The fire brigade of a power station must look into a burning cable gallery or turbine hall, and put water on the fire, before it sends people in. It needs a small radio-controlled wheeled robot that carries a water monitor, television and thermal cameras, and flame and gas warning. The operator must be able to change from jet to wide fog at a distance. The console is supplied separately.

The crew lift the robot out of a van and service it with hand tools. Their hoses have Storz C couplings, and their pumps give up to 16 bar. An emergency stop must halt all motion and shut the water within 5 s, and releasing it must start nothing. A dead robot must roll.

We expect to sell 20 a year. Parts and labour should stay under 18,000 euros. The maker is a small builder of special vehicles with machine, sheet-metal and welding shops; the usual trade suppliers offer castings, forgings, mouldings, printing, gears, rubber, coatings and circuit boards.

| Need | Target or limit |
|---|---|
| Doorway, monitor facing ahead | 800 mm |
| Length and height, any pose | 1,250 and 900 mm |
| Turning round | in a 1.4 m corridor |
| Mass | 90 kg |
| Ground clearance | 100 mm |
| Speed; slope | 4 km/h; 10° |
| Water | 350 l/min at 5 bar |
| Aim | 150° to each side, 70° up, 15° down when facing ahead, 25°/s |
| Supply | 24 V, 250 W on average, 2 h |
| Water in the head and a further probe | 2 kg |
| Recoil that the parts must bear | 300 N |
| Pull of a filled hose | 400 N |
| Lifting | 350 N in front, two people behind with 300 N each |
| Fire's radiation while spraying | 10 kW/m² |
| Protection | IP65 |

## Design

### Recoil decides weight and pressure

I size the nozzle for 390 l/min. At 5 bar water leaves at 31.6 m/s, so the recoil is 6.5 kg/s × 31.6 = 205 N, or 41 N a bar. The worst pose is dipped 20° and facing ahead. The tilt axis is 547 mm above ground and 229 mm ahead of the rear wheels' contact, so the lever is 547 cos 20° + 229 sin 20° = 592 mm.

At the pump's 16 bar that is 656 N and 388 N m. With the rear contact 274 mm behind the middle, holding it takes 144 kg, far over the limit. I therefore put a pressure reducer at the inlet, set to 5 bar and passing 5.5 at most: 226 N and 134 N m. A second one ahead of it limits the recoil if the first fails. A robot of 68 kg, balanced about its middle, resists with 68 × 9.81 × 0.274 = 183 N m. The monitor stands over the tail, so the battery goes in the nose.

### Turning round in the corridor

A steered front axle with 35° of lock and this 548 mm wheelbase needs a circle of about 2.7 m. Skid steering turns on the spot within 1.28 m, even with the monitor aimed back. Its price is scrubbing: at a friction of 0.8, a turn takes up to 0.8 × 667 N × 0.274 m = 146 N m, or 52 N m at the wheels of each side.

### Two motors for four wheels

Four geared motors would save the chains, but each needs its own brake and encoder, and the cost aim speaks against that. One 350 W motor a side drives both wheels: 25:1 in its gearbox and 2:1 by chain. That gives 60 rpm on 426 mm tyres, 4.8 km/h, and 1.1 × 50 × 0.82 = 45 N m a side, 75 at peak. Turning is thus a short overload.

The motors are 265 mm long and can't face each other in a 480 mm hull, so one lies 57 mm ahead of the middle and the other 57 behind. Each is screwed to an 8 mm plate on four posts of the 6 mm side plate, which also carries the axles, so the chain pull stays in that plate. The full 75 N m on one axle pulls its 08B chain with 75 / 0.0527 = 1,420 N.

Each axle housing slides in the side plate, 12 mm outward, to tension its chain from outside. Its two 6205 bearings stand 60 mm apart. The 42CrMo4 axle is 20 mm thick at the hub; at 90 kg scrubbing bends it to about 53 MPa and the drive twists it to 48, together 98. Tripled by the keyway, that is 295 of the tempered steel's 750.

### Water through the joints

A hose looped past pan and tilt is cheap. At 5.5 bar, though, one of 38 mm bore thrusts at its ends with 624 N; at the 150 mm between pan and tilt axes that could load the pan drive with 94 N m. I lead the water through the axes instead. The pan shaft is hollow, with a 40 mm bore. A gooseneck of welded DN40 stainless pipe rises from it and ends in a fixed trunnion. The head's swivel block turns on that between two O-rings, and water enters it through side windows, so pressure gives no end thrust there. With 300 N at a lever of at most 211 mm, the pipe sees 63 N m / 4,550 mm³ = 14 MPa.

### One worm drive, used twice

The recoil's line passes through both axes, so the drives carry mainly weight. For tilt I estimate a 9 kg head with its centre 100 mm ahead, and 2 kg at the nozzle's end: about 13 N m. A 1.25 N m gearmotor and a 50:1 worm give 1.25 × 50 × 0.4 = 25 N m at 30°/s. The lead angle of 4° holds the head without power. Using one drive for both axes halves the number of different parts to set up.

Two 50 mm bearings, 40 mm apart, carry the pan shaft; the 300 N load puts about 2.1 kN on each, and water at 7.15 bar lifts the shaft with 1.2 kN; their static rating is 11.8. A slip ring round the shaft takes the cables, so pan needs no stop. Tilt has one, since pipe and shells would meet: an 8 mm dowel in a sector of the trunnion's flange. At the drive's peak it takes 38 / 0.037 = 1,030 N, or 20 MPa in shear.

### Jet, fog and heat

A baffle leaves a ring gap of 2.1 mm at the nozzle's mouth. A sleeve slides 18 mm over it: back, the sheet leaves as a 90° fog; forward, the bore gathers it to a jet. A 200 N actuator pushes the sleeve from one side, and two guide rings 91 mm apart take up the tilt. A 1.5 mm strainer guards the gap.

Cameras sit in sealed pods on a metal bulkhead, so the outer shells carry nothing. At 40 shells a year I print them in PA12; moulds would not pay. Nylon softens in heat, so a lance sprays 4 l/min over the head's back. Warming by 50 K, that water takes up 14 kW.

### Hull, stop and cables

The hull is 5052 sheet, laser-cut, bent and TIG welded: no tooling, and a tight box. Lid, hood and belly hatch close on foam, squeezed to 2 mm by spacer rings. Turned and milled 6061 serves for most housings.

The stop button feeds a latching safety relay in series with a watchdog and the contactor's coil. Opening it cuts the motors, the brakes fall, and the valve shuts itself in 3 s. A separate reset must follow, and then arming from the console. A T-handle at the tail lifts both brakes for towing.

One control board design serves hull and head, joined by the slip ring and one outside cable loop. Every instrument unplugs at the head box.

### Building and servicing it

The chassis is welded and coated first; then come axles, motors and chains. The pan drive is closed on the bench and lowered in on its bridge. The inlet enters from below, and the union is bolted to the tail, so the hull takes the hose's pull. Battery, electronics, hood and lid follow, then the monitor, shells and wheels. Later, the lid uncovers battery, fuses and boards; the hatch uncovers valve and water seals.

### Check against the brief

- **Size:** met. Width 724 mm; length 1,234 mm, with the monitor aimed back as well; height about 812 mm.
- **Turning room:** met without a hose, 1.28 m; with a hose coupled, missed: 60 mm behind the tail are too few for its coupling and bend. It needs a swivelling elbow between union and reducers, as only 16 mm of length are left behind them, or the buyer must be asked about uncoupling.
- **Mass:** to be weighed. The sums above take 68 kg, an estimate without the second reducer and the handle's arms, which add 1.7; with all parts and cables it may come to 80, and with the water in its pipes to 82, still under 90. Turning would then take 63 N m a side, still within the peak. The props and the hull's heat protection must stay within the 8 kg left; at 90 kg turning takes 69 N m.
- **Clearance:** met, 117 mm under the drain.
- **Speed:** met, 4.8 km/h.
- **Slope:** driving is met, as 10° takes 153 N at 90 kg, of the 422 N available. Spraying uphill is to be tested: I estimate a margin of only 1.1.
- **Water:** 390 l/min by calculation, to be tested through both reducers, as their settings lie only 1.5 bar apart. The inlet has a Storz C coupling.
- **Aim:** met, ±170°, −20° to +80°, 30°/s. The controller allows dipping only within 40° of ahead.
- **Supply:** met; 25.6 V × 30 Ah = 768 Wh against 500.
- **Payload:** met by the tilt estimate above; seal friction is to be tested.
- **Recoil of 300 N:** the pipe bears it, as its short elbows raise the 14 MPa to about 35, of 304's 205; the rest of its path, such as the trunnion's windows and the pan bridge, is to be tested. As a tipping load it gives 178 N m, which the robot, at an estimated weight, doesn't surely hold on the level, and not on the slope; it needs the props below. If the 5 bar reducer fails, a sensor shuts the valve at 6 bar, but that takes 3 s, in which full pump pressure could tip the robot. The second reducer ahead of it, set to 6.5 bar and passing 7.15 at most, therefore holds the recoil to 41 × 7.15 = 293 N; it adds 89 mm at the tail, so turning takes 1.28 m.
- **Hose pull:** missed while spraying. A full pull adds 78 N m to the recoil's 134, and these 212 would tip the robot, which holds 183; it must stand still, with slack hose, to spray. Driving is to be tested: 422 N rated leaves next to nothing for rolling, so a full pull draws on the overload. Against tipping, here and uphill, two props must swing down 200 mm behind the rear wheels' contact before the valve opens, and stay down without power: 68 × 9.81 × 0.474 = 316 N m, against 78 from the hose and 149 from the recoil, or 194 with the 5 bar reducer failed; uphill less is left, to be tested. They add weight, and must fold by hand on a dead robot; their hinges, drive and lock have still to be worked out. Pull and recoil can still slide it, even on a dry floor: with the head dipped 20° they drag with 612 N, and at 82 kg the tyres hold 0.8 × (804 − 77) = 582 N; whether a slack hose will do, the brigade must be asked.
- **Lifting and IP65:** to be tested. At 80 kg a handle close to the hull would leave 392 N in front, over the 350. Two welded arms set it 150 mm further ahead, which leaves 335 N, still to be weighed. Each arm brings up to 175 N × 208 mm = 36 N m to the front wall, so its two screws stand 60 mm apart, on a backing plate 90 mm high. The props' weight must stay at the tail, where the two people lift 450 N of their 600.
- **Heat:** missed by the hull; the head is to be tested. The belly is wetted only by run-off, and nothing is cooled with the valve shut. Dry black 3 mm sheet warms by 9 / 7.3 = 1.2 K/s, so the hull, with the battery in its nose, needs a spray or heat shield of its own.
- **Stop:** 3 s, met. **Rolling when dead:** the T-handle lifts both brakes; the force to push the robot against its 50:1 drives is to be tested.
- **Cost:** not costed; quotes must be set against the 18,000 euros before release. Two wheel motors, the repeated worm drive and board, and parts without tooling serve it.
- **Radio and gas warning:** fitted; reach in a cable gallery is to be tested, and the gases that matter must be asked for.

Another weak spot: there is no suspension; how rough a floor the tyres even out must be worked out. Board sockets of one size have unlike pins, so I order each with a key of its own, which no wrong plug passes, and have the leads labelled.

The props and the hull's heat protection aren't in the model that follows, and I won't release it without them. Folded, the props must keep within its length, as only 16 mm of the 1,250 are left.

design.py (build123d, millimetres) builds the pieces and their assembly, and ends with product, the parts list, where each made piece names the folder of its shop programs. Its other words: bodies: what moves as one, the first standing still; joins: how the copies of a body hold; joints: a tree, each at 0 in the pose drawn; stops: copies that meet at the end of a range; couples: gears, screws, belts and cables; rolls: how it runs on the floor; cables: drawn only; order: each copy with the way it comes from, and how far; show: about six seconds of the product at work; along: threaded on before the wire is fixed; yearly: how many are made in a year; spec: the ratings, loads, sizes and flows of such a product; drives: what moves each axis; tools: tool points with their payload. Part 1 of 5:

FILE: design.py
"""Four-wheeled reconnaissance and firefighting robot: a skid-steered chassis that carries a water monitor with cameras."""

import functools
import math

from build123d import *


# ---------------------------------------------------------------- standards
CLEAR = {3: 3.4, 4: 4.5, 5: 5.5, 6: 6.6, 8: 9}  # clearance holes, ISO 273
PITCH = {3: 0.5, 4: 0.7, 5: 0.8, 6: 1, 8: 1.25, 16: 2}
CLINCH = {5: (6.4, 0.9, 8.7, 2), 6: (8.7, 0.9, 11, 4), 8: (10.5, 1.4, 12.7, 5.5)}  # self-clinching nuts: hole, shank, body and its height
CLINCH_HOLE, STANDOFF_HOLE = CLINCH[6][0], 4.2
SMALL_TAP = (4, 9)  # thread and depth
LEAD_IN = 0.5
SLIP = 0.05  # a pilot is this much under its bore
K6 = 0.01  # a bearing's seat is this much over its bore
N7 = 0.02  # a bearing's bore in aluminium is this much under its ring
PRESS = 0.06  # the nozzle's three press seats are knurled as well, and drawn plain
GLAND_PITCH = 1.5
PIPE_D, PIPE_WALL, ELBOW_R = 48.3, 3, 38.1  # DN40 pipe and short-radius elbows, ASME B16.9
PIPE_BORE = PIPE_D - 2 * PIPE_WALL
G_THREAD, G_PITCH, G_RELIEF_D, G_LENGTH = 47.8, 2.309, 44.5, 15  # G1 1/2, ISO 228
WATER_BORE, HOSE_BORE = 40, 38
SPIGOT_D, SPIGOT_L = 47, 9  # the plug-in joints of the waterway
PLATE_PILOT, PLATE_PLAY = 49, 0.3  # a plate in such a joint sits on this step, so that its hole passes the O-ring untouched
THIN_GROOVE, THICK_GROOVE = (1.5, 2.7), (2.4, 4)  # depth and width for O-rings of 2 and 3 cord
TURNING_GROOVE = 2.6  # a seal of 3 cord that turns, slides or floats is squeezed less
SHIM = 0.5  # gasket paper; at the worms and under the gear covers it is picked for 0.05 of end float

# ---------------------------------------------------------------- chassis
BOX_W, FLOOR_Z, LID_Z, DECK_Z = 480, 130, 309, 388
BOX_L = 760
SHEET, BEND_R, SIDE_T, FRAME_T = 3, 4, 6, 8
GASKET_T, GASKET_GAP, LIMITER_D = 3, 2, 10  # foam as cut and as squeezed; a ring round each screw sets the gap
RIM_Z = LID_Z - GASKET_GAP
WALL_Z = RIM_Z - FRAME_T
INSIDE_W, INSIDE_Z, TAIL_Y = BOX_W - 2 * SIDE_T, FLOOR_Z + SHEET, BOX_L / 2
RAIL_W, BAR_W = 22, 25
LID_OVERHANG = 5
HOOD_W, HOOD_FOOT_Y, HOOD_BROW_Y = 460, 32, 100
HOOD_BACK_Y, HOOD_HEEL_Y, CHEEK_RUN = 300, 345, 12  # the cheeks run on past the lower bends, and close the hood right down to its gasket
SCREW_XS = (-165, -55, 55, 165)
LID_HOLES = [(x, y) for y in (-TAIL_Y + BAR_W / 2, -BAR_W / 2) for x in SCREW_XS] + [(s * (BOX_W - RAIL_W) / 2, y) for s in (-1, 1) for y in (-250, -130)]
HOOD_HOLES = [(x, y) for y in (BAR_W / 2, TAIL_Y - BAR_W / 2) for x in SCREW_XS]
ANTENNAS = [(-157, 280), (157, 280)]
TOGGLE_AT = (-210, -200)
TUB_LINE = [(-TAIL_Y, WALL_Z), (-TAIL_Y, FLOOR_Z), (TAIL_Y, FLOOR_Z), (TAIL_Y, WALL_Z)]
HOOD_LINE = [(LEAD_IN, LID_Z), (HOOD_FOOT_Y, LID_Z), (HOOD_BROW_Y, DECK_Z - SHEET), (HOOD_BACK_Y, DECK_Z - SHEET), (HOOD_HEEL_Y, LID_Z), (TAIL_Y, LID_Z)]
HATCH_Y, HATCH_OPENING, HATCH_MARGIN = 233, (240, 224), 20  # a belly hatch under inlet, water seals and switchgear
HATCH = tuple(side + 2 * HATCH_MARGIN for side in HATCH_OPENING)
HATCH_HOLES = [(x, s * (HATCH[1] - HATCH_MARGIN) / 2) for s in (-1, 1) for x in (-110, 0, 110)] + [(s * (HATCH[0] - HATCH_MARGIN) / 2, y) for s in (-1, 1) for y in (-55, 55)]
HATCH_Z, DRAIN_AT = FLOOR_Z - GASKET_GAP - SHEET, (-80, 70)  # the hatch is the hull's sump, with the drain in it

HANDLE_Z, HANDLE_REACH, HANDLE_BAR, HANDLE_FOOT_X, HANDLE_BEVEL = 236, 65, 14, 135, 5
HANDLE_TOP = [(23, 20), (45, 2), (122, 4), (142, 12), (167, 12)]
HANDLE_BOTTOM = [(167, -12), (45, -14), (18, 1)]
HANDLE_R = 9  # inside corners
HANDLE_SLOT = (36, 4, 8, 3)  # length, width, height, depth
ARM_X, ARM_L, ARM_W, ARM_YS, HANDLE_TAP = 151, 150, 20, (0, -60), (6, 16)  # two arms set the handle ahead, so that less of the weight hangs on it
ARM_LINE = [(12, 0), (12, ARM_L), (-12, ARM_L), (-72, 20), (-72, 0)]
BACKING = (30, 90)
TAIL_HANDLE, TAIL_HANDLE_BAR, TAIL_HANDLE_SPAN, TAIL_HANDLE_FOOT = (20, 134, 66), 16, 112, 10
TAIL_HANDLES = [(-205, 215), (205, 215)]  # to carry and tow it by
TAIL_HANDLE_HOLES = [(x, z + s * TAIL_HANDLE_SPAN / 2) for x, z in TAIL_HANDLES for s in (-1, 1)]

# ---------------------------------------------------------------- wheels and axles (z outward from the side plate)
TYRE_D, TYRE_W, TRACK = 426, 90, 600
WHEELBASE = 548
AXLE_Z = TYRE_D / 2
WHEEL_Z = (TRACK - BOX_W) / 2
BEAD_D, RIM_W, RIM_T = 254, 55, 2  # rim 2.15 x 10
TREAD_PITCHES, TREAD_DEPTH, GROOVE_W, CARCASS = 16, 4, 3.5, 6
TREAD_BLOCKS = [[(-12, 14), (-4, 4), (12, 0), (26, -2), (26, 26), (12, 28), (-4, 24)], [(12, 28), (26, 26), (26, 54), (12, 56)], [(12, 56), (26, 54), (26, 82), (12, 84)],
                [(-12, 14), (-4, 24), (12, 28), (12, 56), (4, 46), (-12, 42)], *[[(26, t - 2), (44, t - 7), (44, t + 21), (26, t + 26)] for t in (0, 28, 56)]]
AXLE_BEARING, AXLE_SEAL = (25, 52, 15), (30, 55, 7)  # 6205-2RS and a double-lip seal
OUTER_RING_Z, BEARING_SPAN = 17, 60
INNER_RING_Z = OUTER_RING_Z - BEARING_SPAN
COLLAR_Z = OUTER_RING_Z + AXLE_BEARING[2]
HOUSING_PILOT, HOUSING_FLANGE, HOUSING_SHOULDER, SEAL_Z = 62, (120, 10), 46, COLLAR_Z + 2
SLIDE, SLIDE_AHEAD = 14, 5  # each housing slides in the side plate to tension its chain: 2 inward and 12 outward, which takes up 24 of chain
SLIDE_X = WHEELBASE / 2 + SLIDE_AHEAD
HOUSING_HOLES, HOUSING_RING, WASHER = [(x, y) for x in (-22, 22) for y in (-42, 42)], 69, (8.4, 16, 1.6)
SEAT_D, AXLE_KEY, HUB_KEY, AXLE_KEY_DEPTH, AXLE_KEYWAY = 20, (6, 6, 22), (6, 6, 32), 3.5, 12.8  # DIN 6885 A
HUB_FROM, HUB_TO, HUB_PILOT, HUB_PCD, HUB_FLANGE_T, AXLE_TIP = 44, 97, 40, 80, 12, 122
SPROCKET_L, SPROCKET_GAP, SET_SCREW_Z, SET_SCREW_L = 30, 7, 18, 8  # the gap holds the bearings' locknut, DIN 981 KM5
SPROCKET_TO = INNER_RING_Z - SPROCKET_GAP
SPROCKET_FROM = SPROCKET_TO - SPROCKET_L
AXLE_KEY_Z, HUB_KEY_Z = (SPROCKET_FROM + SPROCKET_TO) / 2, (HUB_FROM + HUB_TO) / 2

# ---------------------------------------------------------------- wheel drives
CHAIN_PITCH, ROLLER_D, CHAIN_INSIDE, PLATE_H, PLATE_T, TOOTH_W = 12.7, 8.5, 7.75, 11.8, 1.5, 7.2  # ISO 606 08B-1
PINION_TEETH, SPROCKET_TEETH = 13, 26
MOTOR_X, MOTOR_FACE_Z, MOTOR_L, MOTOR_PILOT, MOTOR_PCD = 57, -100, 265, 50, 70
CHAINS = [(WHEELBASE / 2, 54), (-WHEELBASE / 2, 72)]  # axle, links
CHAIN_ZS = (SPROCKET_TO - TOOTH_W / 2, SPROCKET_FROM + TOOTH_W / 2)
BRACKET_T, BRACKET_MARGIN, POST_D, POST_THREAD = 8, 10, 18, (8, 16)  # each motor's plate stands on four posts of the side plate, over and under the chains
POST_XS, POST_YS = (-36, 36), (-56, 49)
POSTS = [(x, y) for x in POST_XS for y in POST_YS]
POST_L = -SIDE_T - MOTOR_FACE_Z - BRACKET_T

# ---------------------------------------------------------------- battery and electrics
THIN, THIN_R = 2, 2.5
BATTERY, BATTERY_Y, PAD_T, PAD_GAP = (230, 150, 150), -272, 4, 3
BATTERY_Z = INSIDE_Z + THIN + PAD_GAP
STRAP_W, STRAP_YS, STUD_X, STRAP_END = 25, (-320, -222), 132, 142
CRADLE_Y, CRADLE_H = BATTERY[1] / 2 + THIN + 0.5, 60
CRADLE_LINE = [(-CRADLE_Y, CRADLE_H), (-CRADLE_Y, 0), (CRADLE_Y, 0), (CRADLE_Y, CRADLE_H)]
STRAP_LEG, STRAP_H = BATTERY[0] / 2 + 1, PAD_GAP + BATTERY[2]
STRAP_LINE = [(-STRAP_END, 0), (-STRAP_LEG, 0), (-STRAP_LEG, STRAP_H), (STRAP_LEG, STRAP_H), (STRAP_LEG, 0), (STRAP_END, 0)]
MOUNT = (20, 15)
MOUNTS = [(x, y) for x in (-123, 123) for y in (-175, -118)]
TRAY_Z, TRAY_FRONT, TRAY_LEG_Y, TRAY_BACK, TRAY_LEG_X, TRAY_END = 266, -188, -105, -30, 108, 133
TRAY_FOOT_Z, TRAY_TOP = INSIDE_Z + MOUNT[1], TRAY_Z + THIN
TRAY_LINE = [(-TRAY_END, TRAY_FOOT_Z), (-TRAY_LEG_X, TRAY_FOOT_Z), (-TRAY_LEG_X, TRAY_Z), (TRAY_LEG_X, TRAY_Z), (TRAY_LEG_X, TRAY_FOOT_Z), (TRAY_END, TRAY_FOOT_Z)]
BOARD, BOARD_R, BOARD_T, STANDOFF_H = (104, 76), 4, 1.6, 6
BOARD_HOLES = [(x, y) for x in (-35, 35) for y in (-18, 18)]
SOCKET_ROW = 30
SOCKETS = {"SUPPLY": (-39, SOCKET_ROW), "LINK": (-19.5, SOCKET_ROW), "VIDEO": (-2.5, SOCKET_ROW), "AXIS": (12, SOCKET_ROW), "AUX": (29.5, SOCKET_ROW), "STOP": (44, SOCKET_ROW), "WHEEL_L": (-46, 0), "WHEEL_R": (46, 0),
           "ENCODER": (-40, -SOCKET_ROW), "SERIAL_1": (-21, -SOCKET_ROW), "SERIAL_2": (-3, -SOCKET_ROW), "SENSORS": (14, -SOCKET_ROW), "DRIVER": (28.5, -SOCKET_ROW), "SWITCH": (40.5, -SOCKET_ROW)}
PLUG_TOP = {name: 16.5 if name in ("SUPPLY", "LINK", "AXIS", "AUX") else 10 for name in SOCKETS}  # mated plugs of 3.96 pitch, and of 2.5 or 2, above the board; those of one size are keyed apart
BOARD_AT, DRIVER_AT, RADIOS_AT = (-48, -146), (56, -140), [(-48, -66), (56, -62)]
DRIVER_HOLES, RADIO_HOLES = [(x, y) for x in (-30, 30) for y in (-30, 30)], [(-25, 0), (25, 0)]
TRAY_HOLES = [(DRIVER_AT[0] + x, DRIVER_AT[1] + y) for x, y in DRIVER_HOLES] + [(a + x, b + y) for a, b in RADIOS_AT for x, y in RADIO_HOLES]
PANEL_THREAD = 22  # 22 mm panel devices, IEC 60947-5-1
STOP_AT, RESET_AT, CHARGE_AT, RELEASE_AT, VENT_AT, LEAK_AT = (110, 262), (-4, 272), (-58, 268), (52, 272), (160, 280), (130, 155)
PANEL_DEVICES = [STOP_AT, CHARGE_AT, RELEASE_AT, RESET_AT]
ISOLATOR_AT, ISOLATOR_FACE, ISOLATOR_BODY, ISOLATOR_SQUARE = (-118, 250), (72, 72, 12), (56, 25), 55
CONTACTOR_AT, CONTACTOR, CONTACTOR_SPAN, POLE_PITCH, POLE_L = (-100, 175), (56, 56, 80), 76, 26, 16  # both have four M8 studs
ISOLATOR_HOLES = [(x, y) for x in (-ISOLATOR_SQUARE / 2, ISOLATOR_SQUARE / 2) for y in (-ISOLATOR_SQUARE / 2, ISOLATOR_SQUARE / 2)]
FUSE_AT, EAR_SPAN, EAR_T = (-182, 274), 54, 9  # the fuses lie on the front wall, beside the battery and under the lid
EAR_HOLES = [(CONTACTOR_AT[0] + s * CONTACTOR_SPAN / 2, CONTACTOR_AT[1]) for s in (-1, 1)]
RELAY_AT, RELAY, RELAY_SPAN = (145, 218), (22.5, 72, 80), 84  # the safety relay, which latches a stop
RELAY_HOLES = [(RELAY_AT[0], RELAY_AT[1] + s * RELAY_SPAN / 2) for s in (-1, 1)]
FUSE_STUDS = [(FUSE_AT[0] + s * EAR_SPAN / 2, FUSE_AT[1]) for s in (-1, 1)]
GUIDE_XS, GUIDE_ZS, GUIDE_T, GUIDE_SCREW_X, GUIDE_SCREW_Z, LOW_RUN, HIGH_RUN = (-148, 130), (257, 322), 3, 50, 284, 266, 312
GUIDED = {"charge": (-138, LOW_RUN, 6), "main": (-125, LOW_RUN, 7), "supply": (-112, LOW_RUN, 6), "switched": (-99, LOW_RUN, 7), "pressure": (-86, LOW_RUN, 3), "limit": (-72, LOW_RUN, 3), "right brake": (64, LOW_RUN, 5),
          "left brake": (77, LOW_RUN, 5), "valve": (90, LOW_RUN, 4), "minus": (105, LOW_RUN, 3), "stop": (120, LOW_RUN, 4), "pan": (-138, HIGH_RUN, 5), "encoder": (-124, HIGH_RUN, 3),
          "head": (-86, HIGH_RUN, 8), "video": (-72, HIGH_RUN, 4)}  # x, z and diameter of the cables in the guide

# ---------------------------------------------------------------- worm drive of pan and tilt (z = 0 is the closed face)
MODULE, WHEEL_TEETH, WORM_CENTRES, BACKLASH, FACE_W = 1.5, 50, 48, 0.15, 14
WORM_PITCH_D = 2 * WORM_CENTRES - MODULE * WHEEL_TEETH
WORM_LEAD = math.pi * MODULE
WORM_D, WORM_ROOT, WORM_L = WORM_PITCH_D + 2 * MODULE, WORM_PITCH_D - 2.5 * MODULE, 36
MAIN_BEARING, WORM_BEARING, MAIN_SEAL = (50, 72, 12), (15, 28, 7), (55, 68, 8)  # 6910-2RS, 6902-2RS, lip seal
SHAFT_D, COLLAR_D = MAIN_BEARING[0], MAIN_SEAL[0]
LIP_D, LIP_Z, SHOULDER_Z, WORM_Z, CASE_Z, COVER_Z, CAVITY_D, COVER_D, COVER_BORE = 60, -3, -12, -38, -60, -80, 84, 108, 66
WHEEL_TOP = SHOULDER_Z - MAIN_BEARING[2]
WHEEL_BOTTOM = 2 * WORM_Z - WHEEL_TOP
RING_TOP = WHEEL_BOTTOM - MAIN_BEARING[2]
RING_D, RING_L, LOCKNUT_L, LOCKNUT_PITCH, SPANNER_PCD, SPANNER_HOLE = 62, 8.5, 5.5, 1.5, 56.5, 3
LOCKNUT_TOP = RING_TOP - RING_L
RING_KEY, RING_KEY_DEPTH, RING_KEYWAY, RING_KEY_Z = (4, 4, 8), 2.5, 26.8, RING_TOP - RING_L / 2  # DIN 6885 A; it clocks the limit ring to its shaft
SWITCH_Z, SWITCH_PITCH, SWITCH_GAP, SWITCH_L, NOTCH_D = RING_TOP - 4.5, 0.5, 0.5, 30, 5  # an M5 inductive switch drops out at a hole in the limit ring
SWITCH_FACE = SWITCH_GAP - (COVER_D - RING_D) / 2
TILT_RANGE, PAN_RANGE, OVERRUN = (-20, 80), 170, 6  # the tilt switch drops out 2 to 3 degrees past the working range; at the stops its face is wholly over the hole
TILT_STOPS = (TILT_RANGE[0] - OVERRUN, TILT_RANGE[1] + OVERRUN)
PAN_NOTCHES, TILT_NOTCHES = [-90], [-90 - angle for angle in TILT_STOPS]
MAIN_KEY, MAIN_KEY_DEPTH, MAIN_KEYWAY = (8, 5, 20), 3, 27.2  # DIN 6885-3
CASE_X = 50
CASE_OUTLINE = [(-CASE_X, 70), (-CASE_X, -28), (-20, -48), (20, -48), (CASE_X, -28), (CASE_X, 70)]
TIE_HOLES = [(x, y) for x in (-43, 43) for y in (-22, 22)]
DOWELS, DOWEL, DOWEL_DEPTH = [(-43, 0), (43, 0)], (4, 12), 7
GLAND_HOLES, GLAND_TAP, GLAND_PILOT, GLAND_PILOT_L = [(x, y) for x in (-34, 34) for y in (-34, 34)], (5, 12), 76, 3
CAP_D, CAP_T, CAP_SPIGOT, CAP_SQUARE, CAP_RECESS = 58, 5, 5.5, 35, (24, 2)
ADAPTER_T, ADAPTER_BORE, ADAPTER_SINK = 10, 23, (6, 4)
CAP_X = CASE_X + SHIM
WORM_SEAT = CAP_X - CAP_SPIGOT - WORM_BEARING[2]
WORM_JOURNAL, WORM_HOUSING = WORM_BEARING[0] + 0.005, WORM_BEARING[1] - 0.01  # k5 and M7
WORM_END, WORM_BORE, WORM_BORE_L, WORM_KEY, WORM_KEY_L = 54, 8, 22, 2, 12
GEARMOTOR_D, GEARMOTOR_L, GEARMOTOR_PILOT, GEARMOTOR_PCD = 42, 125, 25, 35

# ---------------------------------------------------------------- pan axis and waterway
PAN_ANGLE, TILT_ANGLE = -2, 45
PAN_Y, TILT_AHEAD, TILT_Z, RISER_X = 195, 150, 547, 104  # the level head clears the tyres all round
PAN_CASE_Z, SHAFT_TOP, SHAFT_FLANGE, SHAFT_NOSE_Z = 341, DECK_Z + GASKET_GAP, (82, 14), -99
BRIDGE_T, BRIDGE_R, BRIDGE_W, BRIDGE_LEG, BRIDGE_END, MEMBER_Y, MEMBER = 5, 7, 120, 80, 117, 105, (25, 25, 3)
BRIDGE_XS = (-45, 45)
BRIDGE_Z, GUIDE_Y = WALL_Z, PAN_Y - MEMBER_Y - MEMBER[0] / 2
BRIDGE_LINE = [(-BRIDGE_END, BRIDGE_Z), (-BRIDGE_LEG, BRIDGE_Z), (-BRIDGE_LEG, PAN_CASE_Z), (BRIDGE_LEG, PAN_CASE_Z), (BRIDGE_LEG, BRIDGE_Z), (BRIDGE_END, BRIDGE_Z)]
SLIP_RING_D, SLIP_RING_ZS, SLIP_HUB, SLIP_FOOT, SLIP_SCREW_Z = 140, (6, 17, 21), (71, 29.5), (14, 6), 25.5  # above the bridge: underside, top of the stator, top of the rotor
SLIP_STUDS, SLIP_Z = [(x, y) for x in (-50, 50) for y in (-60, 60)], PAN_CASE_Z + BRIDGE_T
SLIP_INLET, SLIP_OUTLET, SLIP_LEAD_BOX = (-80, 0), (-48, -24), (26, 20)  # where the leads leave stator and rotor
INLET_NECK_Z, INLET_FLANGE_T, NIPPLE_L, VALVE_L, VALVE_THREAD_L, BALL_D = -108, 15, 54, 95, 19, 60
BOSS_D, BOSS_FLATS, NIPPLE_BOSS_Z = 56, 50, 12  # the nipple's boss has a flat for the pressure sensor, well clear of the weld; the union's has two for a spanner
INLET_FLANGE_D, NOSE_D, INLET_RING_ZS, HEAD_ROOM = 114, 46.95, (-82.5, -93), 10  # the lower ring holds the water, the upper one guards the gears
LEAK_GROOVE, LEAK_TAP, SENSOR_PORT = (56, 2.5), (5, 8), (8, 1, 24)  # what passes the lower ring is led out at the tail; the port's thread, pitch and place
LEAK_Z = sum(INLET_RING_ZS) / 2
LEAK_TUBE, TUBE_GRIP, TUBE_BEND, FITTING_L, TUBE_DROP_Y = (6, 4), 10, 20, 16, 320
INLET_Z = PAN_CASE_Z + INLET_NECK_Z - ELBOW_R
VALVE_Y = PAN_Y + ELBOW_R + NIPPLE_L - G_LENGTH + VALVE_L / 2
UNION_D, UNION_OUT, STRAINER_L, STRAINER_T, STRAINER_RIM = 50, 42, 70, 1, 44  # the rim passes the minor diameter of G1 1/2, 44.85
# The union is screwed into the valve until its flange lies on the tail, and is then bolted there: the hull takes the hose's torque and pull.
UNION_FLANGE, UNION_PCD, UNION_FLOAT, WIDE_WASHER = (100, 10), 80, 2.5, (6.4, 17, 3)  # its holes take up 2.5 across, and the valve's thread 3 along
REDUCER, REDUCER_FLATS, REDUCER_BORE = (72, 104), 55, 36  # it holds the waterway to 5 bar, 5.5 at most, from a pump of up to 16
REDUCER_Z = UNION_OUT + STRAINER_T - G_LENGTH
GUARD_Z = REDUCER_Z + REDUCER[1] - G_LENGTH  # a second reducer, which passes 7.15 bar at most should the first one fail
COUPLING_Z, COUPLING_L, COUPLING_LUG = GUARD_Z + REDUCER[1] - G_LENGTH, 40, 12
UNION_Y = TAIL_Y + SHIM
UNION_IN = VALVE_Y + VALVE_L / 2 - G_LENGTH - UNION_Y
DISC_D, DISC_T, DISC_SOCKET_Y, DECK_HOLE = 152, 6, 57, 136
NECK_D, NECK_T, NECK_H, NECK_PCD = 88, 7, 10, 68
NECK_PATTERN = (NECK_PCD / 2, 6, 65, 276)  # six screws clear of the pipe, which also clock the flange
NECK_Z = SHAFT_TOP + DISC_T
LEG_Z = NECK_Z + NECK_H + ELBOW_R
RISER_ANGLE = math.degrees(math.atan2(TILT_Z - LEG_Z, TILT_AHEAD))
RISER_L = math.hypot(TILT_Z - LEG_Z, TILT_AHEAD) - 2 * ELBOW_R
CROSS_L = RISER_X - 2 * ELBOW_R

# ---------------------------------------------------------------- head (x right, y up, z forward from the tilt axis)
SWIVEL_LEFT, SWIVEL_RIGHT, SWIVEL_TOP, SWIVEL_BOTTOM, SWIVEL_Z = -40, 44, 49, -41, 50
SWIVEL_OUTLINE = [(-SWIVEL_Z, SWIVEL_BOTTOM), (28, SWIVEL_BOTTOM), (SWIVEL_Z, -27), (SWIVEL_Z, SWIVEL_TOP), (-SWIVEL_Z, SWIVEL_TOP)]
SWIVEL_BORE, SWIVEL_PILOT_L, GALLERY, BUSH, SWIVEL_SEAL_X, WINDOW_D, RING_LEAD_IN = COLLAR_D + 0.3, 2.5, (70, 42), (60, 12), 26, 24, 1
BUSH_RUN = 0.26  # the bush's bore over the trunnion; pressed in, it keeps 0.2, and 0.15 when 40 K warmer
STOP_PIN, STOP_PIN_DEPTH, STOP_R, STOP_ANGLE = (8, 20), 13, 37, -135  # tilt stop: a dowel in the swivel block runs in a sector of the trunnion's flange
STOP_FLANGE, SECTOR_RS, SECTOR_FILLET = (82, 6), (30, 47), 5.5
WEEP_X, WEEP_D, WEEP_GROOVE = -34, 3, 52  # what passes the left ring runs out here, short of the gear case's seal
OUTLET_TAP, TIE_TAP, POST_TAP = (6, 14), (5, 19), (3, 8)  # thread and depth
TRUNNION_END = RISER_X - ELBOW_R - SWIVEL_LEFT
TIE_PCD, BULKHEAD_Z, BARREL_D = 66, 95, 54
BULKHEAD = (292, 222, 48)
BULKHEAD_WINDOWS, GROMMET_AT, GROMMET_HOLE = [(0, 76, 76, 44), (14, -76, 56, 44), (104, -14, 56, 28)], (-118, -4), 14  # the gas sensor's plug passes the grommet's hole
LEAD_SLOT, FLAME_THREAD = (40, 6, -20), (16, 1.5)  # the actuator's plug passes the lower window, and its lead slides along this slot (length, width, angle); the flame sensor's passes hole and nut
FACE_POSTS, FACE_POST_FLATS, FACE_POST_TAP, FACE_STUD_L = [(x, y) for x in (-52, 52) for y in (-83, 83)], 8, (4, 12), 10  # they carry the faceplate on the bulkhead
LANCE_AT, LANCE, LANCE_PITCH, LANCE_THREAD_L, SPRAY_HEAD, SPRAY_HOLE = (10, 31), (6, 3, 84), 0.75, 8, (14, 18), 16  # a spray over the head's back cools the shells with 4 l/min
SHELL_ROWS = [(220, 256, 200, 52), (145, 294, 226, 50), (60, 310, 238, 48), (-20, 307, 236, 46), (-95, 296, 222, 45)]  # z, width, height, corner
SHELL_TAIL = (-127, 232, 120, 26)
SHELL_WALL, FRAME_DEPTH, FRAME_W, SEAM, SHELL_PLAY = 3, 11, 5.5, (4, 3), 0.3
CRUSH_X, CRUSH_Y, CRUSH_W = 50, 25, 2  # ribs in the shells' grooves, which grip the plates
LUGS, LUG_D, LUG_H = [(s * x, z) for x, z in ((150, 167), (161, -28)) for s in (-1, 1)], 14, 9
NOTCH_X, NOTCH_Z, BELLY_NOTCH = 62, -44, [(-5, -135), (-5, -96), (35, -58), (70, -44), (70, -135)]
RISER_ROOM = 5  # round the riser, with the head dipped to its stop
GRIP_AT, GRIP_D, GRIP_T, GRIP_HOLE, GRIP_SLOT = (64, -99), 22, 5, 12, 10.5  # a forked bracket on the swivel block holds the head cable's grommet
GRIP_Z, GRIP_HOLES, GRIP_TAP, GRIP_FORK = -SWIVEL_Z - GRIP_T, [(10, -20), (32, -20)], (5, 10), 30
FACE_Z, FACE_T, FACE = 214, 4, (250, 194, 50)
TV_AT, TV_PORT, IR_AT, IR_PORT, FLAME_AT, FLAME_PORT = (-73, 40), 44, (73, 40), 60, (73, -58), 37
PORT_DOTS, DOT_D, DOT_MARGIN = 12, 2, 7
GRILLE_AT, GRILLE_PITCH, GRILLE_ROWS, GRILLE_D = (-72, -42), 10.5, 5, 3.5
GRILLE = [(GRILLE_AT[0] - i * GRILLE_PITCH, GRILLE_AT[1] - j * GRILLE_PITCH) for i in range(GRILLE_ROWS) for j in range(GRILLE_ROWS - i) if i + j]
SOUND_HOLE_AT, SOUND_HOLE_D, GAS_AT = (73, -12), 5, (-89, -55)
NOZZLE_D, NOZZLE_END, NOZZLE_FLANGE, SPIDER_D, SPIDER_Z, SPIDER_T, STEM_D = 55, 233, (80, 8), 44, 193, 8, 12
THROAT_D, STEM_THREAD_L = 34, 12
SPIDER_WINDOW = (13.5, 11, 58)  # radius, width, angle
BAFFLE_D, BAFFLE_FRONT, BAFFLE_HOLES = 38, 241, (12, 6, 6, 3)  # holes: radius, count, diameter, depth
BAFFLE_BACK = 223  # a gap of 2.1 passes 390 l/min at 5 bar, and kicks with 205 N
SLEEVE_D, SLEEVE_SEAT, SLEEVE_FRONT, STROKE = 86, 80, 244, 18  # drawn back, its teeth only comb the sheet, which leaves as a fog of 90 degrees; forward, its bore gathers a jet
SKIRT_D, SLEEVE_BACK, SLEEVE_BORE = 61, 113, 55.6
GUIDE_RING, GUIDE_RING_ZS = (52.5, 55.5, 6), (133, 224)  # two PTFE rings guide the sleeve against its one-sided drive
TEETH, TOOTH_RING, TOOTH_GAP, TOOTH_H = 24, (62, 74, 8), 4, 4.5
YOKE_D, YOKE_Z, YOKE_T, EAR_D, EAR_R, EAR_ANGLE, EAR_WEB, EAR_RECESS, YOKE_GAP = 92, 206, 18, 24, 70, 235, 18, (16, 8), 2
EAR_AT = (EAR_R * math.cos(math.radians(EAR_ANGLE)), EAR_R * math.sin(math.radians(EAR_ANGLE)))
ACTUATOR_HOLES = [(0, -8), (0, 8)]
POD_D, POD_BORE, POD_L, POD_FLOOR, POD_THREAD, POD_PITCH, POD_TAP, CAMERA_L = 66, 56, 107, 10, 60, 1, (4, 6), 93
CAMERA_HOLES, POD_HOLES, POD_SLOT = [(-15, 0), (15, 0)], [(0, -20), (0, 20)], (44, 19)
BEZEL_T = FACE_Z - BULKHEAD_Z - POD_L
TV_WINDOW, IR_WINDOW = (34, 3, 5), (52, 3, 0)  # diameter, thickness, place in the bezel
BOX, BOX_CORNER, BOX_AT, BOX_POCKET, BOX_FLOOR, BOX_R, GLAND_H = (132, 96, 48), 4, -27, (110, 86), 3, 7, 37
BOX_HOLES = [(x, y) for x in (-62, 62) for y in (-38, 38)]
FRONT_SOCKET_XS, SIDE_SOCKET_YS = (-40, -20, 0, 20, 40), (-20, 0, 20)  # above the board's plugs
LEAD_SOCKET, LEAD_FLANGE, LEAD_PLUG, SOCKET_HOLE = (8, 21), (12, 5), (11, 28, 6), 8.2  # M8 connectors, IEC 61076-2-104
POD_SOCKET_L = 13  # each camera's cord has a plug at both ends
BOX_GASKET_T, REBATE_W, REBATE_H = 2, 3.5, 1.4


def spigot(z, way):
    """The outside of a plug-in joint from its shoulder at z to its end, with the groove of its O-ring."""
    d, (depth, width), end = SPIGOT_D - SLIP, THIN_GROOVE, z + way * SPIGOT_L
    return [(d, end - way * (2.5 + width)), (SPIGOT_D - 2 * depth, end - way * (2.5 + width)), (SPIGOT_D - 2 * depth, end - way * 2.5), (d, end - way * 2.5), (d, end, LEAD_IN)]


def groove(d, root, z, width):
    """A groove in diameter d, from z on by width."""
    return [(d, z), (root, z), (root, z + width), (d, z + width)]


# Turned outlines: (diameter, z) or (diameter, z, chamfer), up the outside and back down the inside.
C = LEAD_IN
SPIGOT_RING = SPIGOT_L - 2.5 - THIN_GROOVE[1] / 2
HOUSING_END, HOUSING_STOP = INNER_RING_Z - 2, INNER_RING_Z + AXLE_BEARING[2] + 0.3  # the inboard bearing stops on the spacer, just short of its shoulder
HOUSING_BORE, MAIN_BORE, BUSH_BORE = AXLE_BEARING[1] - N7, MAIN_BEARING[1] - N7, BUSH[0] - PRESS
HOUSING_OUTLINE = [(HOUSING_PILOT - SLIP, HOUSING_END, 1), (HOUSING_PILOT - SLIP, 0), (HOUSING_FLANGE[0], 0, C), (*HOUSING_FLANGE, 1), (HOUSING_PILOT, HOUSING_FLANGE[1]), (HOUSING_PILOT, HUB_FROM - 2, 1),
                   (AXLE_SEAL[1], HUB_FROM - 2, C), (AXLE_SEAL[1], SEAL_Z), (HOUSING_BORE, SEAL_Z, C), (HOUSING_BORE, OUTER_RING_Z), (HOUSING_SHOULDER, OUTER_RING_Z), (HOUSING_SHOULDER, HOUSING_STOP),
                   (HOUSING_BORE, HOUSING_STOP), (HOUSING_BORE, HOUSING_END, C)]
AXLE_THREAD = (AXLE_BEARING[0], SPROCKET_TO, INNER_RING_Z + 0.5, 1.5)  # diameter, from, to, pitch
AXLE_OUTLINE = [(0, SPROCKET_FROM), (SEAT_D - 0.02, SPROCKET_FROM, 1), (SEAT_D - 0.02, SPROCKET_TO), (*AXLE_THREAD[:2], 1), *groove(AXLE_THREAD[0], 22.6, AXLE_THREAD[2], 3)[:3],
                (AXLE_BEARING[0] + K6, AXLE_THREAD[2] + 3), (AXLE_BEARING[0] + K6, COLLAR_Z), (AXLE_SEAL[0], COLLAR_Z, C), (AXLE_SEAL[0], HUB_FROM, 1), (SEAT_D - 0.02, HUB_FROM),
                (SEAT_D - 0.02, HUB_TO - 2, C), (13, HUB_TO - 2), (13, HUB_TO + 1.5), (16, HUB_TO + 1.5), (16, AXLE_TIP, 1.5), (0, AXLE_TIP)]
SPACER_L = BEARING_SPAN - AXLE_BEARING[2]
SPACER_OUTLINE = [(31, 0, 0.3), (31, SPACER_L, 0.3), (AXLE_BEARING[0] + 0.3, SPACER_L, 0.3), (AXLE_BEARING[0] + 0.3, 0, 0.3)]
POST_OUTLINE = [(0, 0), (POST_D, 0, C), (POST_D, POST_L, C), (0, POST_L)]
HUB_FACE = WHEEL_Z - RIM_T
HUB_OUTLINE = [(HUB_PILOT, HUB_FROM, C), (HUB_PILOT, HUB_FACE - HUB_FLANGE_T), (HUB_PCD + 20, HUB_FACE - HUB_FLANGE_T, 1), (HUB_PCD + 20, HUB_FACE, C), (HUB_PILOT - 0.2, HUB_FACE), (HUB_PILOT - 0.2, WHEEL_Z + 8), (34, WHEEL_Z + 16),
               (34, HUB_TO, 1), (SEAT_D, HUB_TO, C), (SEAT_D, HUB_FROM, 1)]
COVER_RING_Z = CASE_Z + 3.5
COVER_OUTLINE = [(COVER_D, COVER_Z, C), (COVER_D, CASE_Z - SHIM, C), (CAVITY_D - SLIP, CASE_Z - SHIM), *groove(CAVITY_D - SLIP, CAVITY_D - 2 * THIN_GROOVE[0], COVER_RING_Z - THIN_GROOVE[1] / 2, THIN_GROOVE[1]),
                 (CAVITY_D - SLIP, WHEEL_BOTTOM, C), (MAIN_BORE, WHEEL_BOTTOM, C), (MAIN_BORE, RING_TOP), (COVER_BORE, RING_TOP), (COVER_BORE, COVER_Z + GLAND_PILOT_L + C),
                 (GLAND_PILOT, COVER_Z + GLAND_PILOT_L + C), (GLAND_PILOT, COVER_Z, C)]
WHEEL_PITCH_D = MODULE * WHEEL_TEETH
WHEEL_OUTLINE = [(57, WHEEL_BOTTOM), (57, WHEEL_BOTTOM + 1), (63, WHEEL_BOTTOM + 1), (63, WORM_Z - FACE_W / 2), (WHEEL_PITCH_D + 3 * MODULE, WORM_Z - FACE_W / 2, C), (WHEEL_PITCH_D + 3 * MODULE, WORM_Z + FACE_W / 2, C),
                 (63, WORM_Z + FACE_W / 2), (63, WHEEL_TOP - 1), (57, WHEEL_TOP - 1), (57, WHEEL_TOP), (SHAFT_D + K6 + SLIP, WHEEL_TOP, C), (SHAFT_D + K6 + SLIP, WHEEL_BOTTOM, C)]
WORM_OUTLINE = [(0, CAP_SPIGOT - CAP_X), (WORM_JOURNAL, CAP_SPIGOT - CAP_X, C), (WORM_JOURNAL, -WORM_SEAT), (17, -WORM_SEAT), (17, -WORM_L / 2 - 3.5), (WORM_D, -WORM_L / 2), (WORM_D, WORM_L / 2), (17, WORM_L / 2 + 3.5),
                (17, WORM_SEAT), (WORM_JOURNAL, WORM_SEAT), (WORM_JOURNAL, WORM_END, C), (WORM_BORE, WORM_END, C), (WORM_BORE, WORM_END - WORM_BORE_L), (0, WORM_END - WORM_BORE_L)]
CAP_OUTLINE = [(WORM_BEARING[1] - SLIP, -CAP_SPIGOT, C), (WORM_BEARING[1] - SLIP, 0), (CAP_D, 0, C), (CAP_D, CAP_T, C), (0, CAP_T), (0, CAP_RECESS[1] - CAP_SPIGOT), (CAP_RECESS[0], CAP_RECESS[1] - CAP_SPIGOT),
               (CAP_RECESS[0], -CAP_SPIGOT)]
ADAPTER_OUTLINE = [(WORM_BEARING[1] - SLIP, -CAP_SPIGOT, C), (WORM_BEARING[1] - SLIP, 0), (CAP_D, 0, C), (CAP_D, ADAPTER_T, C), (GEARMOTOR_PILOT, ADAPTER_T, C), (GEARMOTOR_PILOT, ADAPTER_T - 3),
                   (ADAPTER_BORE, ADAPTER_T - 3), (ADAPTER_BORE, -CAP_SPIGOT)]
LOCKNUT_OUTLINE = [(RING_D + 1, -LOCKNUT_L, C), (RING_D + 1, 0, C), (SHAFT_D, 0), (SHAFT_D, -LOCKNUT_L)]
LIMIT_RING_OUTLINE = [(RING_D, -RING_L), (RING_D, -1), (56, -1), (56, 0), (SHAFT_D + K6 + SLIP, 0, 0.3), (SHAFT_D + K6 + SLIP, -RING_L, 0.3)]
SHAFT_SEATS = [(SHAFT_D, LOCKNUT_TOP - LOCKNUT_L, 1), (SHAFT_D, LOCKNUT_TOP + 1), (47.6, LOCKNUT_TOP + 1), (47.6, LOCKNUT_TOP + 4), (SHAFT_D + K6, LOCKNUT_TOP + 4), (SHAFT_D + K6, SHOULDER_Z), (COLLAR_D, SHOULDER_Z, C)]
SHAFT_H = SHAFT_TOP - PAN_CASE_Z
PAN_SHAFT_OUTLINE = [(NOSE_D, SHAFT_NOSE_Z, 1), (NOSE_D, LOCKNUT_TOP - LOCKNUT_L), *SHAFT_SEATS, (COLLAR_D, SHAFT_H - SHAFT_FLANGE[1]), (SHAFT_FLANGE[0], SHAFT_H - SHAFT_FLANGE[1], C), (SHAFT_FLANGE[0], SHAFT_H, C),
                     (SPIGOT_D, SHAFT_H, 1), (SPIGOT_D, SHAFT_H - SPIGOT_L - 0.5), (WATER_BORE, SHAFT_H - SPIGOT_L - 0.5), (WATER_BORE, SHAFT_NOSE_Z)]
TRUNNION_RING_ZS = [s * SWIVEL_SEAL_X - SWIVEL_LEFT for s in (-1, 1)]
TRUNNION_WEB, TRUNNION_WEB_T = -SWIVEL_LEFT - WINDOW_D / 2 - 4, 5
KEEPER_Z = SWIVEL_RIGHT - SWIVEL_LEFT + 1  # the stop's flange also keeps the bush in
KEEPER_TOP = KEEPER_Z + STOP_FLANGE[1]
TRUNNION_OUTLINE = [*SHAFT_SEATS, *groove(COLLAR_D, WEEP_GROOVE, WEEP_X - SWIVEL_LEFT - WEEP_D / 2, WEEP_D),
                    *[p for z in TRUNNION_RING_ZS for p in groove(COLLAR_D, COLLAR_D - 2 * THICK_GROOVE[0], z - THICK_GROOVE[1] / 2, THICK_GROOVE[1])], (COLLAR_D, KEEPER_Z), (STOP_FLANGE[0], KEEPER_Z, C),
                    (STOP_FLANGE[0], KEEPER_TOP, C), (PIPE_D, KEEPER_TOP, 2), (PIPE_D, TRUNNION_END), (WATER_BORE, TRUNNION_END), (WATER_BORE, TRUNNION_WEB), (0, TRUNNION_WEB), (0, TRUNNION_WEB - TRUNNION_WEB_T),
                    (WATER_BORE, TRUNNION_WEB - TRUNNION_WEB_T), (WATER_BORE, LOCKNUT_TOP - LOCKNUT_L)]
INLET_BORE, INLET_GROOVE = SPIGOT_D + 0.2, SPIGOT_D + 2 * TURNING_GROOVE
INLET_GROOVES = [(INLET_GROOVE, INLET_RING_ZS[0], THICK_GROOVE[1]), (LEAK_GROOVE[0], LEAK_Z, LEAK_GROOVE[1]), (INLET_GROOVE, INLET_RING_ZS[1], THICK_GROOVE[1])]
INLET_OUTLINE = [(PIPE_D, INLET_NECK_Z), (PIPE_D, INLET_NECK_Z + 3), (58, INLET_NECK_Z + 7), (58, COVER_Z - INLET_FLANGE_T), (INLET_FLANGE_D, COVER_Z - INLET_FLANGE_T, C), (INLET_FLANGE_D, COVER_Z, C),
                 (GLAND_PILOT - SLIP, COVER_Z), (GLAND_PILOT - SLIP, COVER_Z + GLAND_PILOT_L, C), (COVER_BORE, COVER_Z + GLAND_PILOT_L), (COVER_BORE, COVER_Z + 1.5), (INLET_BORE, COVER_Z + 1.5, C),
                 *[p for root, z, width in INLET_GROOVES for p in groove(INLET_BORE, root, z + width / 2, -width)], (INLET_BORE, SHAFT_NOSE_Z - 1), (WATER_BORE, SHAFT_NOSE_Z - 1), (WATER_BORE, INLET_NECK_Z)]
NIPPLE_BOSS_END, UNION_BOSS_END, UNION_FLATS_Z = NIPPLE_L - G_LENGTH - 5, UNION_OUT - G_LENGTH - 5, UNION_FLANGE[1] + 0.5
NIPPLE_OUTLINE = [(PIPE_D, 0), (PIPE_D, NIPPLE_BOSS_Z), (BOSS_D, NIPPLE_BOSS_Z + 4), (BOSS_D, NIPPLE_BOSS_END, C), *groove(G_THREAD, G_RELIEF_D, NIPPLE_BOSS_END, 5)[1:], (G_THREAD, NIPPLE_L, 1.5),
                  (HOSE_BORE, NIPPLE_L), (HOSE_BORE, 0)]

UNION_OUTLINE = [(G_THREAD, UNION_IN, 1.5), *groove(G_THREAD, G_RELIEF_D, UNION_IN + G_LENGTH, 5)[:3], (UNION_D, UNION_IN + G_LENGTH + 5, C), (UNION_D, 0), (UNION_FLANGE[0], 0, C), (*UNION_FLANGE, 1),
                 (BOSS_D, UNION_FLANGE[1]), (BOSS_D, UNION_BOSS_END, C), *groove(G_THREAD, G_RELIEF_D, UNION_BOSS_END, 5)[1:], (G_THREAD, UNION_OUT, 1), (HOSE_BORE, UNION_OUT), (HOSE_BORE, UNION_IN)]
NECK_OUTLINE = [*spigot(-DISC_T, -1)[::-1], (SPIGOT_D - SLIP, PLATE_PLAY - DISC_T), (PLATE_PILOT, PLATE_PLAY - DISC_T, C), (PLATE_PILOT, 0), (NECK_D, 0, C), (NECK_D, NECK_T, 1), (PIPE_D, NECK_T), (PIPE_D, NECK_H),
                (WATER_BORE, NECK_H), (WATER_BORE, -DISC_T - SPIGOT_L)]
BARREL_OUTLINE = [*spigot(SWIVEL_Z, -1)[::-1], (SPIGOT_D - SLIP, SWIVEL_Z), (BARREL_D, SWIVEL_Z), (BARREL_D, BULKHEAD_Z - SHEET), (PLATE_PILOT, BULKHEAD_Z - SHEET), (PLATE_PILOT, BULKHEAD_Z - PLATE_PLAY, C),
                  (SPIGOT_D - SLIP, BULKHEAD_Z - PLATE_PLAY), *spigot(BULKHEAD_Z, 1), (WATER_BORE, BULKHEAD_Z + SPIGOT_L), (WATER_BORE, SWIVEL_Z - SPIGOT_L)]
NOZZLE_RING_Z = NOZZLE_END - 14
NOZZLE_OUTLINE = [(NOZZLE_FLANGE[0], BULKHEAD_Z, C), (NOZZLE_FLANGE[0], BULKHEAD_Z + NOZZLE_FLANGE[1], C), (NOZZLE_D, BULKHEAD_Z + NOZZLE_FLANGE[1]),
                  *groove(NOZZLE_D, GUIDE_RING[0], GUIDE_RING_ZS[0] - 0.1, GUIDE_RING[2] + 0.2), *groove(NOZZLE_D, SLEEVE_BORE - 2 * TURNING_GROOVE, NOZZLE_RING_Z - THICK_GROOVE[1] / 2, THICK_GROOVE[1]),
                  *groove(NOZZLE_D, GUIDE_RING[0], GUIDE_RING_ZS[1] - 0.1, GUIDE_RING[2] + 0.2), (NOZZLE_D, NOZZLE_END, 1), (44, NOZZLE_END), (THROAT_D, NOZZLE_END - 5), (THROAT_D, NOZZLE_END - 7),
                  (WATER_BORE, NOZZLE_END - 17), (WATER_BORE, SPIDER_Z + SPIDER_T), (SPIDER_D, SPIDER_Z + SPIDER_T), (SPIDER_D, SPIDER_Z), (SPIGOT_D, SPIDER_Z - 5), (SPIGOT_D, BULKHEAD_Z, 1)]
STEM_END = BAFFLE_BACK + 2
SPIDER_OUTLINE = [(0, SPIDER_Z), (SPIDER_D + PRESS, SPIDER_Z, C), (SPIDER_D + PRESS, SPIDER_Z + SPIDER_T, C), (STEM_D - SLIP, SPIDER_Z + SPIDER_T), (STEM_D - SLIP, STEM_END, C), (0, STEM_END)]
BAFFLE_OUTLINE = [(BAFFLE_D - 20, BAFFLE_BACK), (BAFFLE_D, BAFFLE_BACK + 10), (BAFFLE_D, BAFFLE_FRONT, 1), (CLEAR[6], BAFFLE_FRONT), (CLEAR[6], STEM_END), (STEM_D, STEM_END), (STEM_D, BAFFLE_BACK)]
TOOTH_RING_Z = SLEEVE_FRONT - 1 - TOOTH_RING[2]
SLEEVE_OUTLINE = [(SKIRT_D, SLEEVE_BACK, C), (SKIRT_D, YOKE_Z), (SLEEVE_SEAT + PRESS, YOKE_Z, 1), (SLEEVE_SEAT + PRESS, YOKE_Z + YOKE_T), (SLEEVE_D, YOKE_Z + YOKE_T), (SLEEVE_D, SLEEVE_FRONT, 2), (TOOTH_RING[1], SLEEVE_FRONT, C),
                  (TOOTH_RING[1], TOOTH_RING_Z), (TOOTH_RING[0], TOOTH_RING_Z), (SLEEVE_BORE, NOZZLE_END), (SLEEVE_BORE, SLEEVE_BACK, 1)]
TOOTH_RING_OUTLINE = [(TOOTH_RING[1] + PRESS, 0, C), (TOOTH_RING[1] + PRESS, TOOTH_RING[2]), (TOOTH_RING[0], TOOTH_RING[2]), (TOOTH_RING[0], 0)]
POD_OUTLINE = [(POD_D, 0, C), (POD_D, POD_L, C), (POD_THREAD + 1, POD_L, C), (POD_THREAD + 1, POD_L - 3), (POD_THREAD, POD_L - 3), (POD_THREAD, POD_L - 13), (POD_THREAD + 1, POD_L - 13), (POD_THREAD + 1, POD_L - 16),
               (POD_BORE, POD_L - 16), (POD_BORE, POD_FLOOR), (0, POD_FLOOR), (0, 0)]
BEZEL_PLUG = [(POD_THREAD, -12, C), (POD_THREAD, -3), (POD_THREAD - 2, -3), (POD_THREAD - 2, 0), (POD_D, 0, C), (POD_D, BEZEL_T, C)]
BEZEL_FRONT = BEZEL_T + FACE_T
TV_BEZEL_OUTLINE = [*BEZEL_PLUG, (TV_PORT - 0.4, BEZEL_T), (TV_PORT - 0.4, BEZEL_FRONT, C), (38, BEZEL_FRONT, C), (38, BEZEL_T - 2), (29, BEZEL_T - 2), (29, sum(TV_WINDOW[1:])), (TV_WINDOW[0] + 1, sum(TV_WINDOW[1:])),
                    (TV_WINDOW[0] + 1, 2), (IR_WINDOW[0] + 1, 2), (IR_WINDOW[0] + 1, -12)]
IR_BEZEL_OUTLINE = [*BEZEL_PLUG, (IR_PORT - 0.4, BEZEL_T), (IR_PORT - 0.4, BEZEL_FRONT), (57, BEZEL_FRONT), (46, 5), (46, sum(IR_WINDOW[1:])), (IR_WINDOW[0] + 1, sum(IR_WINDOW[1:])), (IR_WINDOW[0] + 1, -12)]


# ================================================================ sketches
def corners(outline):
    """An outline as (radius, z) corners, its chamfers written out."""
    points, out = [Vector(p[0] / 2, p[1]) for p in outline], []
    for k, p in enumerate(points):
        ends = [p + (points[j % len(points)] - p).normalized() * outline[k][2] for j in (k - 1, k + 1)] if len(outline[k]) > 2 else [p]
        out += [(q.X, q.Y) for q in ends]
    return out


def half_section(outline):
    with BuildSketch(Plane.XZ) as sketch:
        Polygon(*corners(outline), align=None)
    return sketch.sketch


def nearest(sketch, point):
    return sketch.vertices().sort_by_distance((*point, 0))[0]


def folded(line, thickness, radius, plane):
    """The section of a bent sheet that lies to the left of line."""
    points = [Vector(p) for p in line]
    ways = [(b - a).normalized() for a, b in zip(points, points[1:])]
    lefts = [Vector(-w.Y, w.X) for w in [ways[0], *ways, ways[-1]]]
    other = [p + (a + b) * (thickness / (1 + a.dot(b))) for p, a, b in zip(points, lefts, lefts[1:])]
    with BuildSketch(plane) as sketch:
        Polygon(*[(p.X, p.Y) for p in points + other[::-1]], align=None)
        for k in range(1, len(points) - 1):
            outside, inside = (points[k], other[k]) if ways[k - 1].cross(ways[k]).Z > 0 else (other[k], points[k])
            fillet(nearest(sketch, (inside.X, inside.Y)), radius)
            fillet(nearest(sketch, (outside.X, outside.Y)), radius + thickness)
    return sketch.sketch


def octagon(z, width, height, corner, inset=0.0):
    w, h, c = width / 2 - inset, height / 2 - inset, corner - inset * (2 - math.sqrt(2))
    with BuildSketch(Plane.XY.offset(z)) as sketch:
        Polygon((w, h - c), (w - c, h), (c - w, h), (-w, h - c), (-w, c - h), (c - w, -h), (w - c, -h), (w, c - h), align=None)
    return sketch.sketch


def keyhole(z, grow):
    """The outline of the sleeve's yoke, grown all round."""
    with BuildSketch(Plane.XY.offset(z)) as sketch:
        Circle(YOKE_D / 2 + grow)
        Rectangle(EAR_R, EAR_WEB + 2 * grow, rotation=EAR_ANGLE, align=(Align.MIN, Align.CENTER))
        with Locations(EAR_AT):
            Circle(EAR_D / 2 + grow)
        fillet([v for v in sketch.vertices() if YOKE_D / 2 - 1 < Vector(v).length < EAR_R and (Vector(v) - Vector(EAR_AT)).length < EAR_R / 2], 3.5)
    return sketch.sketch


def pitch_radius(teeth):
    return CHAIN_PITCH / 2 / math.sin(math.pi / teeth)


def sprocket_teeth(teeth, z):
    r, seat = pitch_radius(teeth), ROLLER_D / 2 + 0.1
    with BuildSketch(Plane.XY.offset(z)) as sketch:
        Circle(r + 3)
        with PolarLocations(r, teeth):
            Circle(seat, mode=Mode.SUBTRACT)
            Polygon((-2, -3.85), (4, -7), (4, 7), (-2, 3.85), align=None, mode=Mode.SUBTRACT)
    return sketch.sketch


def rollers(axle_x, links):
    """The chain's rollers, round the axle's sprocket and the motor's pinion."""
    way = 0 if axle_x > MOTOR_X else math.pi
    half = math.pi / 2 + math.asin((pitch_radius(SPROCKET_TEETH) - pitch_radius(PINION_TEETH)) / abs(axle_x - MOTOR_X))
    wraps = []
    for x, teeth, middle, wrap in ((axle_x, SPROCKET_TEETH, way, half), (MOTOR_X, PINION_TEETH, way + math.pi, math.pi - half)):
        step = 2 * math.pi / teeth
        gaps = range(round((middle - wrap) / step), round((middle + wrap) / step) + 1)
        wraps.append([Vector(x + pitch_radius(teeth) * math.cos(k * step), pitch_radius(teeth) * math.sin(k * step)) for k in gaps])
    free = links - len(wraps[0]) - len(wraps[1]) + 2
    runs = [[a[-1] + (b[0] - a[-1]) * (k / n) for k in range(1, n)] for a, b, n in ((*wraps, free // 2), (*wraps[::-1], free - free // 2))]
    return wraps[0] + runs[0] + wraps[1] + runs[1]  # the rollers of each free run are evenly spaced


def ring_of(diameter, count=4, start=45, span=360):
    return [(diameter / 2 * math.cos(a), diameter / 2 * math.sin(a)) for a in (math.radians(start + k * span / count) for k in range(count))]


def facing(origin, way, across=None):
    return Location(Plane(origin, x_dir=across, z_dir=way))


def tapped(d, depth):
    """Sizes of a blind thread: its hole, and the deeper tap drill."""
    return (d / 2, depth), ((d - PITCH[d]) / 2, depth + 3 * PITCH[d])


UPRIGHT, HANGING = (Align.CENTER, Align.CENTER, Align.MIN), (Align.CENTER, Align.CENTER, Align.MAX)
FLIP = Rot(180, 0, 0)
NECK_HOLES = ring_of(2 * NECK_PATTERN[0], *NECK_PATTERN[1:])
CAP_HOLES = [(x, y) for x in (-CAP_SQUARE / 2, CAP_SQUARE / 2) for y in (-CAP_SQUARE / 2, CAP_SQUARE / 2)]

# ================================================================ frames
SIDES = [Rot(0, 0, turn) * facing((-BOX_W / 2, 0, AXLE_Z), (-1, 0, 0), (0, -1, 0)) for turn in (0, 180)]  # left, right
AXLES = [side * Pos(x, 0, 0) for side in SIDES for x, _ in CHAINS]  # left front, left rear, right rear, right front
MOTORS = [side * Pos(MOTOR_X, 0, MOTOR_FACE_Z) for side in SIDES]
SLIDES = [side * Pos(math.copysign(SLIDE_X, x), 0, 0) for side in SIDES for x, _ in CHAINS]
STUDS = [(s * STUD_X, y) for y in STRAP_YS for s in (-1, 1)]
TURRET = Pos(0, PAN_Y, 0) * Rot(0, 0, PAN_ANGLE)
HEAD = TURRET * Pos(0, -TILT_AHEAD, TILT_Z) * Rot(90 - TILT_ANGLE, 0, 0)
TILT_CASE = facing((SWIVEL_LEFT, 0, 0), (1, 0, 0), (0, 0, 1))
CASES = [Pos(0, PAN_Y, PAN_CASE_Z) * Rot(0, 0, 180), HEAD * TILT_CASE]  # pan, tilt
SHAFT_ANGLES = [PAN_ANGLE - 180, TILT_ANGLE]
SHAFTS = [case * Rot(0, 0, angle) for case, angle in zip(CASES, SHAFT_ANGLES)]
WORM_LINE = facing((0, WORM_CENTRES, WORM_Z), (1, 0, 0), (0, -1, 0))
WORM_LINES = [case * WORM_LINE for case in CASES]
WORM_TURNS = [Rot(0, 0, (angle - 90) * WHEEL_TEETH % 360) for angle in SHAFT_ANGLES]
RISER = TURRET * Pos(RISER_X, 0, LEG_Z) * Rot(90 - RISER_ANGLE, 0, 0)
HEAD_BOX = HEAD * facing((0, SWIVEL_TOP, BOX_AT), (0, 1, 0), (1, 0, 0))
BOX_WALLS = [(side - pocket) / 2 for side, pocket in zip(BOX, BOX_POCKET)]
BOX_PORTS = [*[(facing((x, -BOX[1] / 2, GLAND_H), (0, -1, 0), (0, 0, 1)), BOX_WALLS[1]) for x in FRONT_SOCKET_XS],
             *[(facing((-BOX[0] / 2, y, GLAND_H), (-1, 0, 0), (0, 0, 1)), BOX_WALLS[0]) for y in SIDE_SOCKET_YS]]  # place and wall
LARGE_GLAND = facing((BOX[0] / 2, 0, GLAND_H), (1, 0, 0), (0, 1, 0))
BOX_VENT = facing((0, BOX[1] / 2, GLAND_H), (0, 1, 0), (1, 0, 0))
PODS = [HEAD * Pos(*at, BULKHEAD_Z) for at in (TV_AT, IR_AT)]
ACTUATOR = HEAD * Pos(*EAR_AT, BULKHEAD_Z)
BOARDS = [Pos(*BOARD_AT, TRAY_TOP + STANDOFF_H), HEAD_BOX * Pos(0, 0, BOX_FLOOR + STANDOFF_H)]
UNION = facing((0, UNION_Y, INLET_Z), (0, 1, 0), (1, 0, 0))
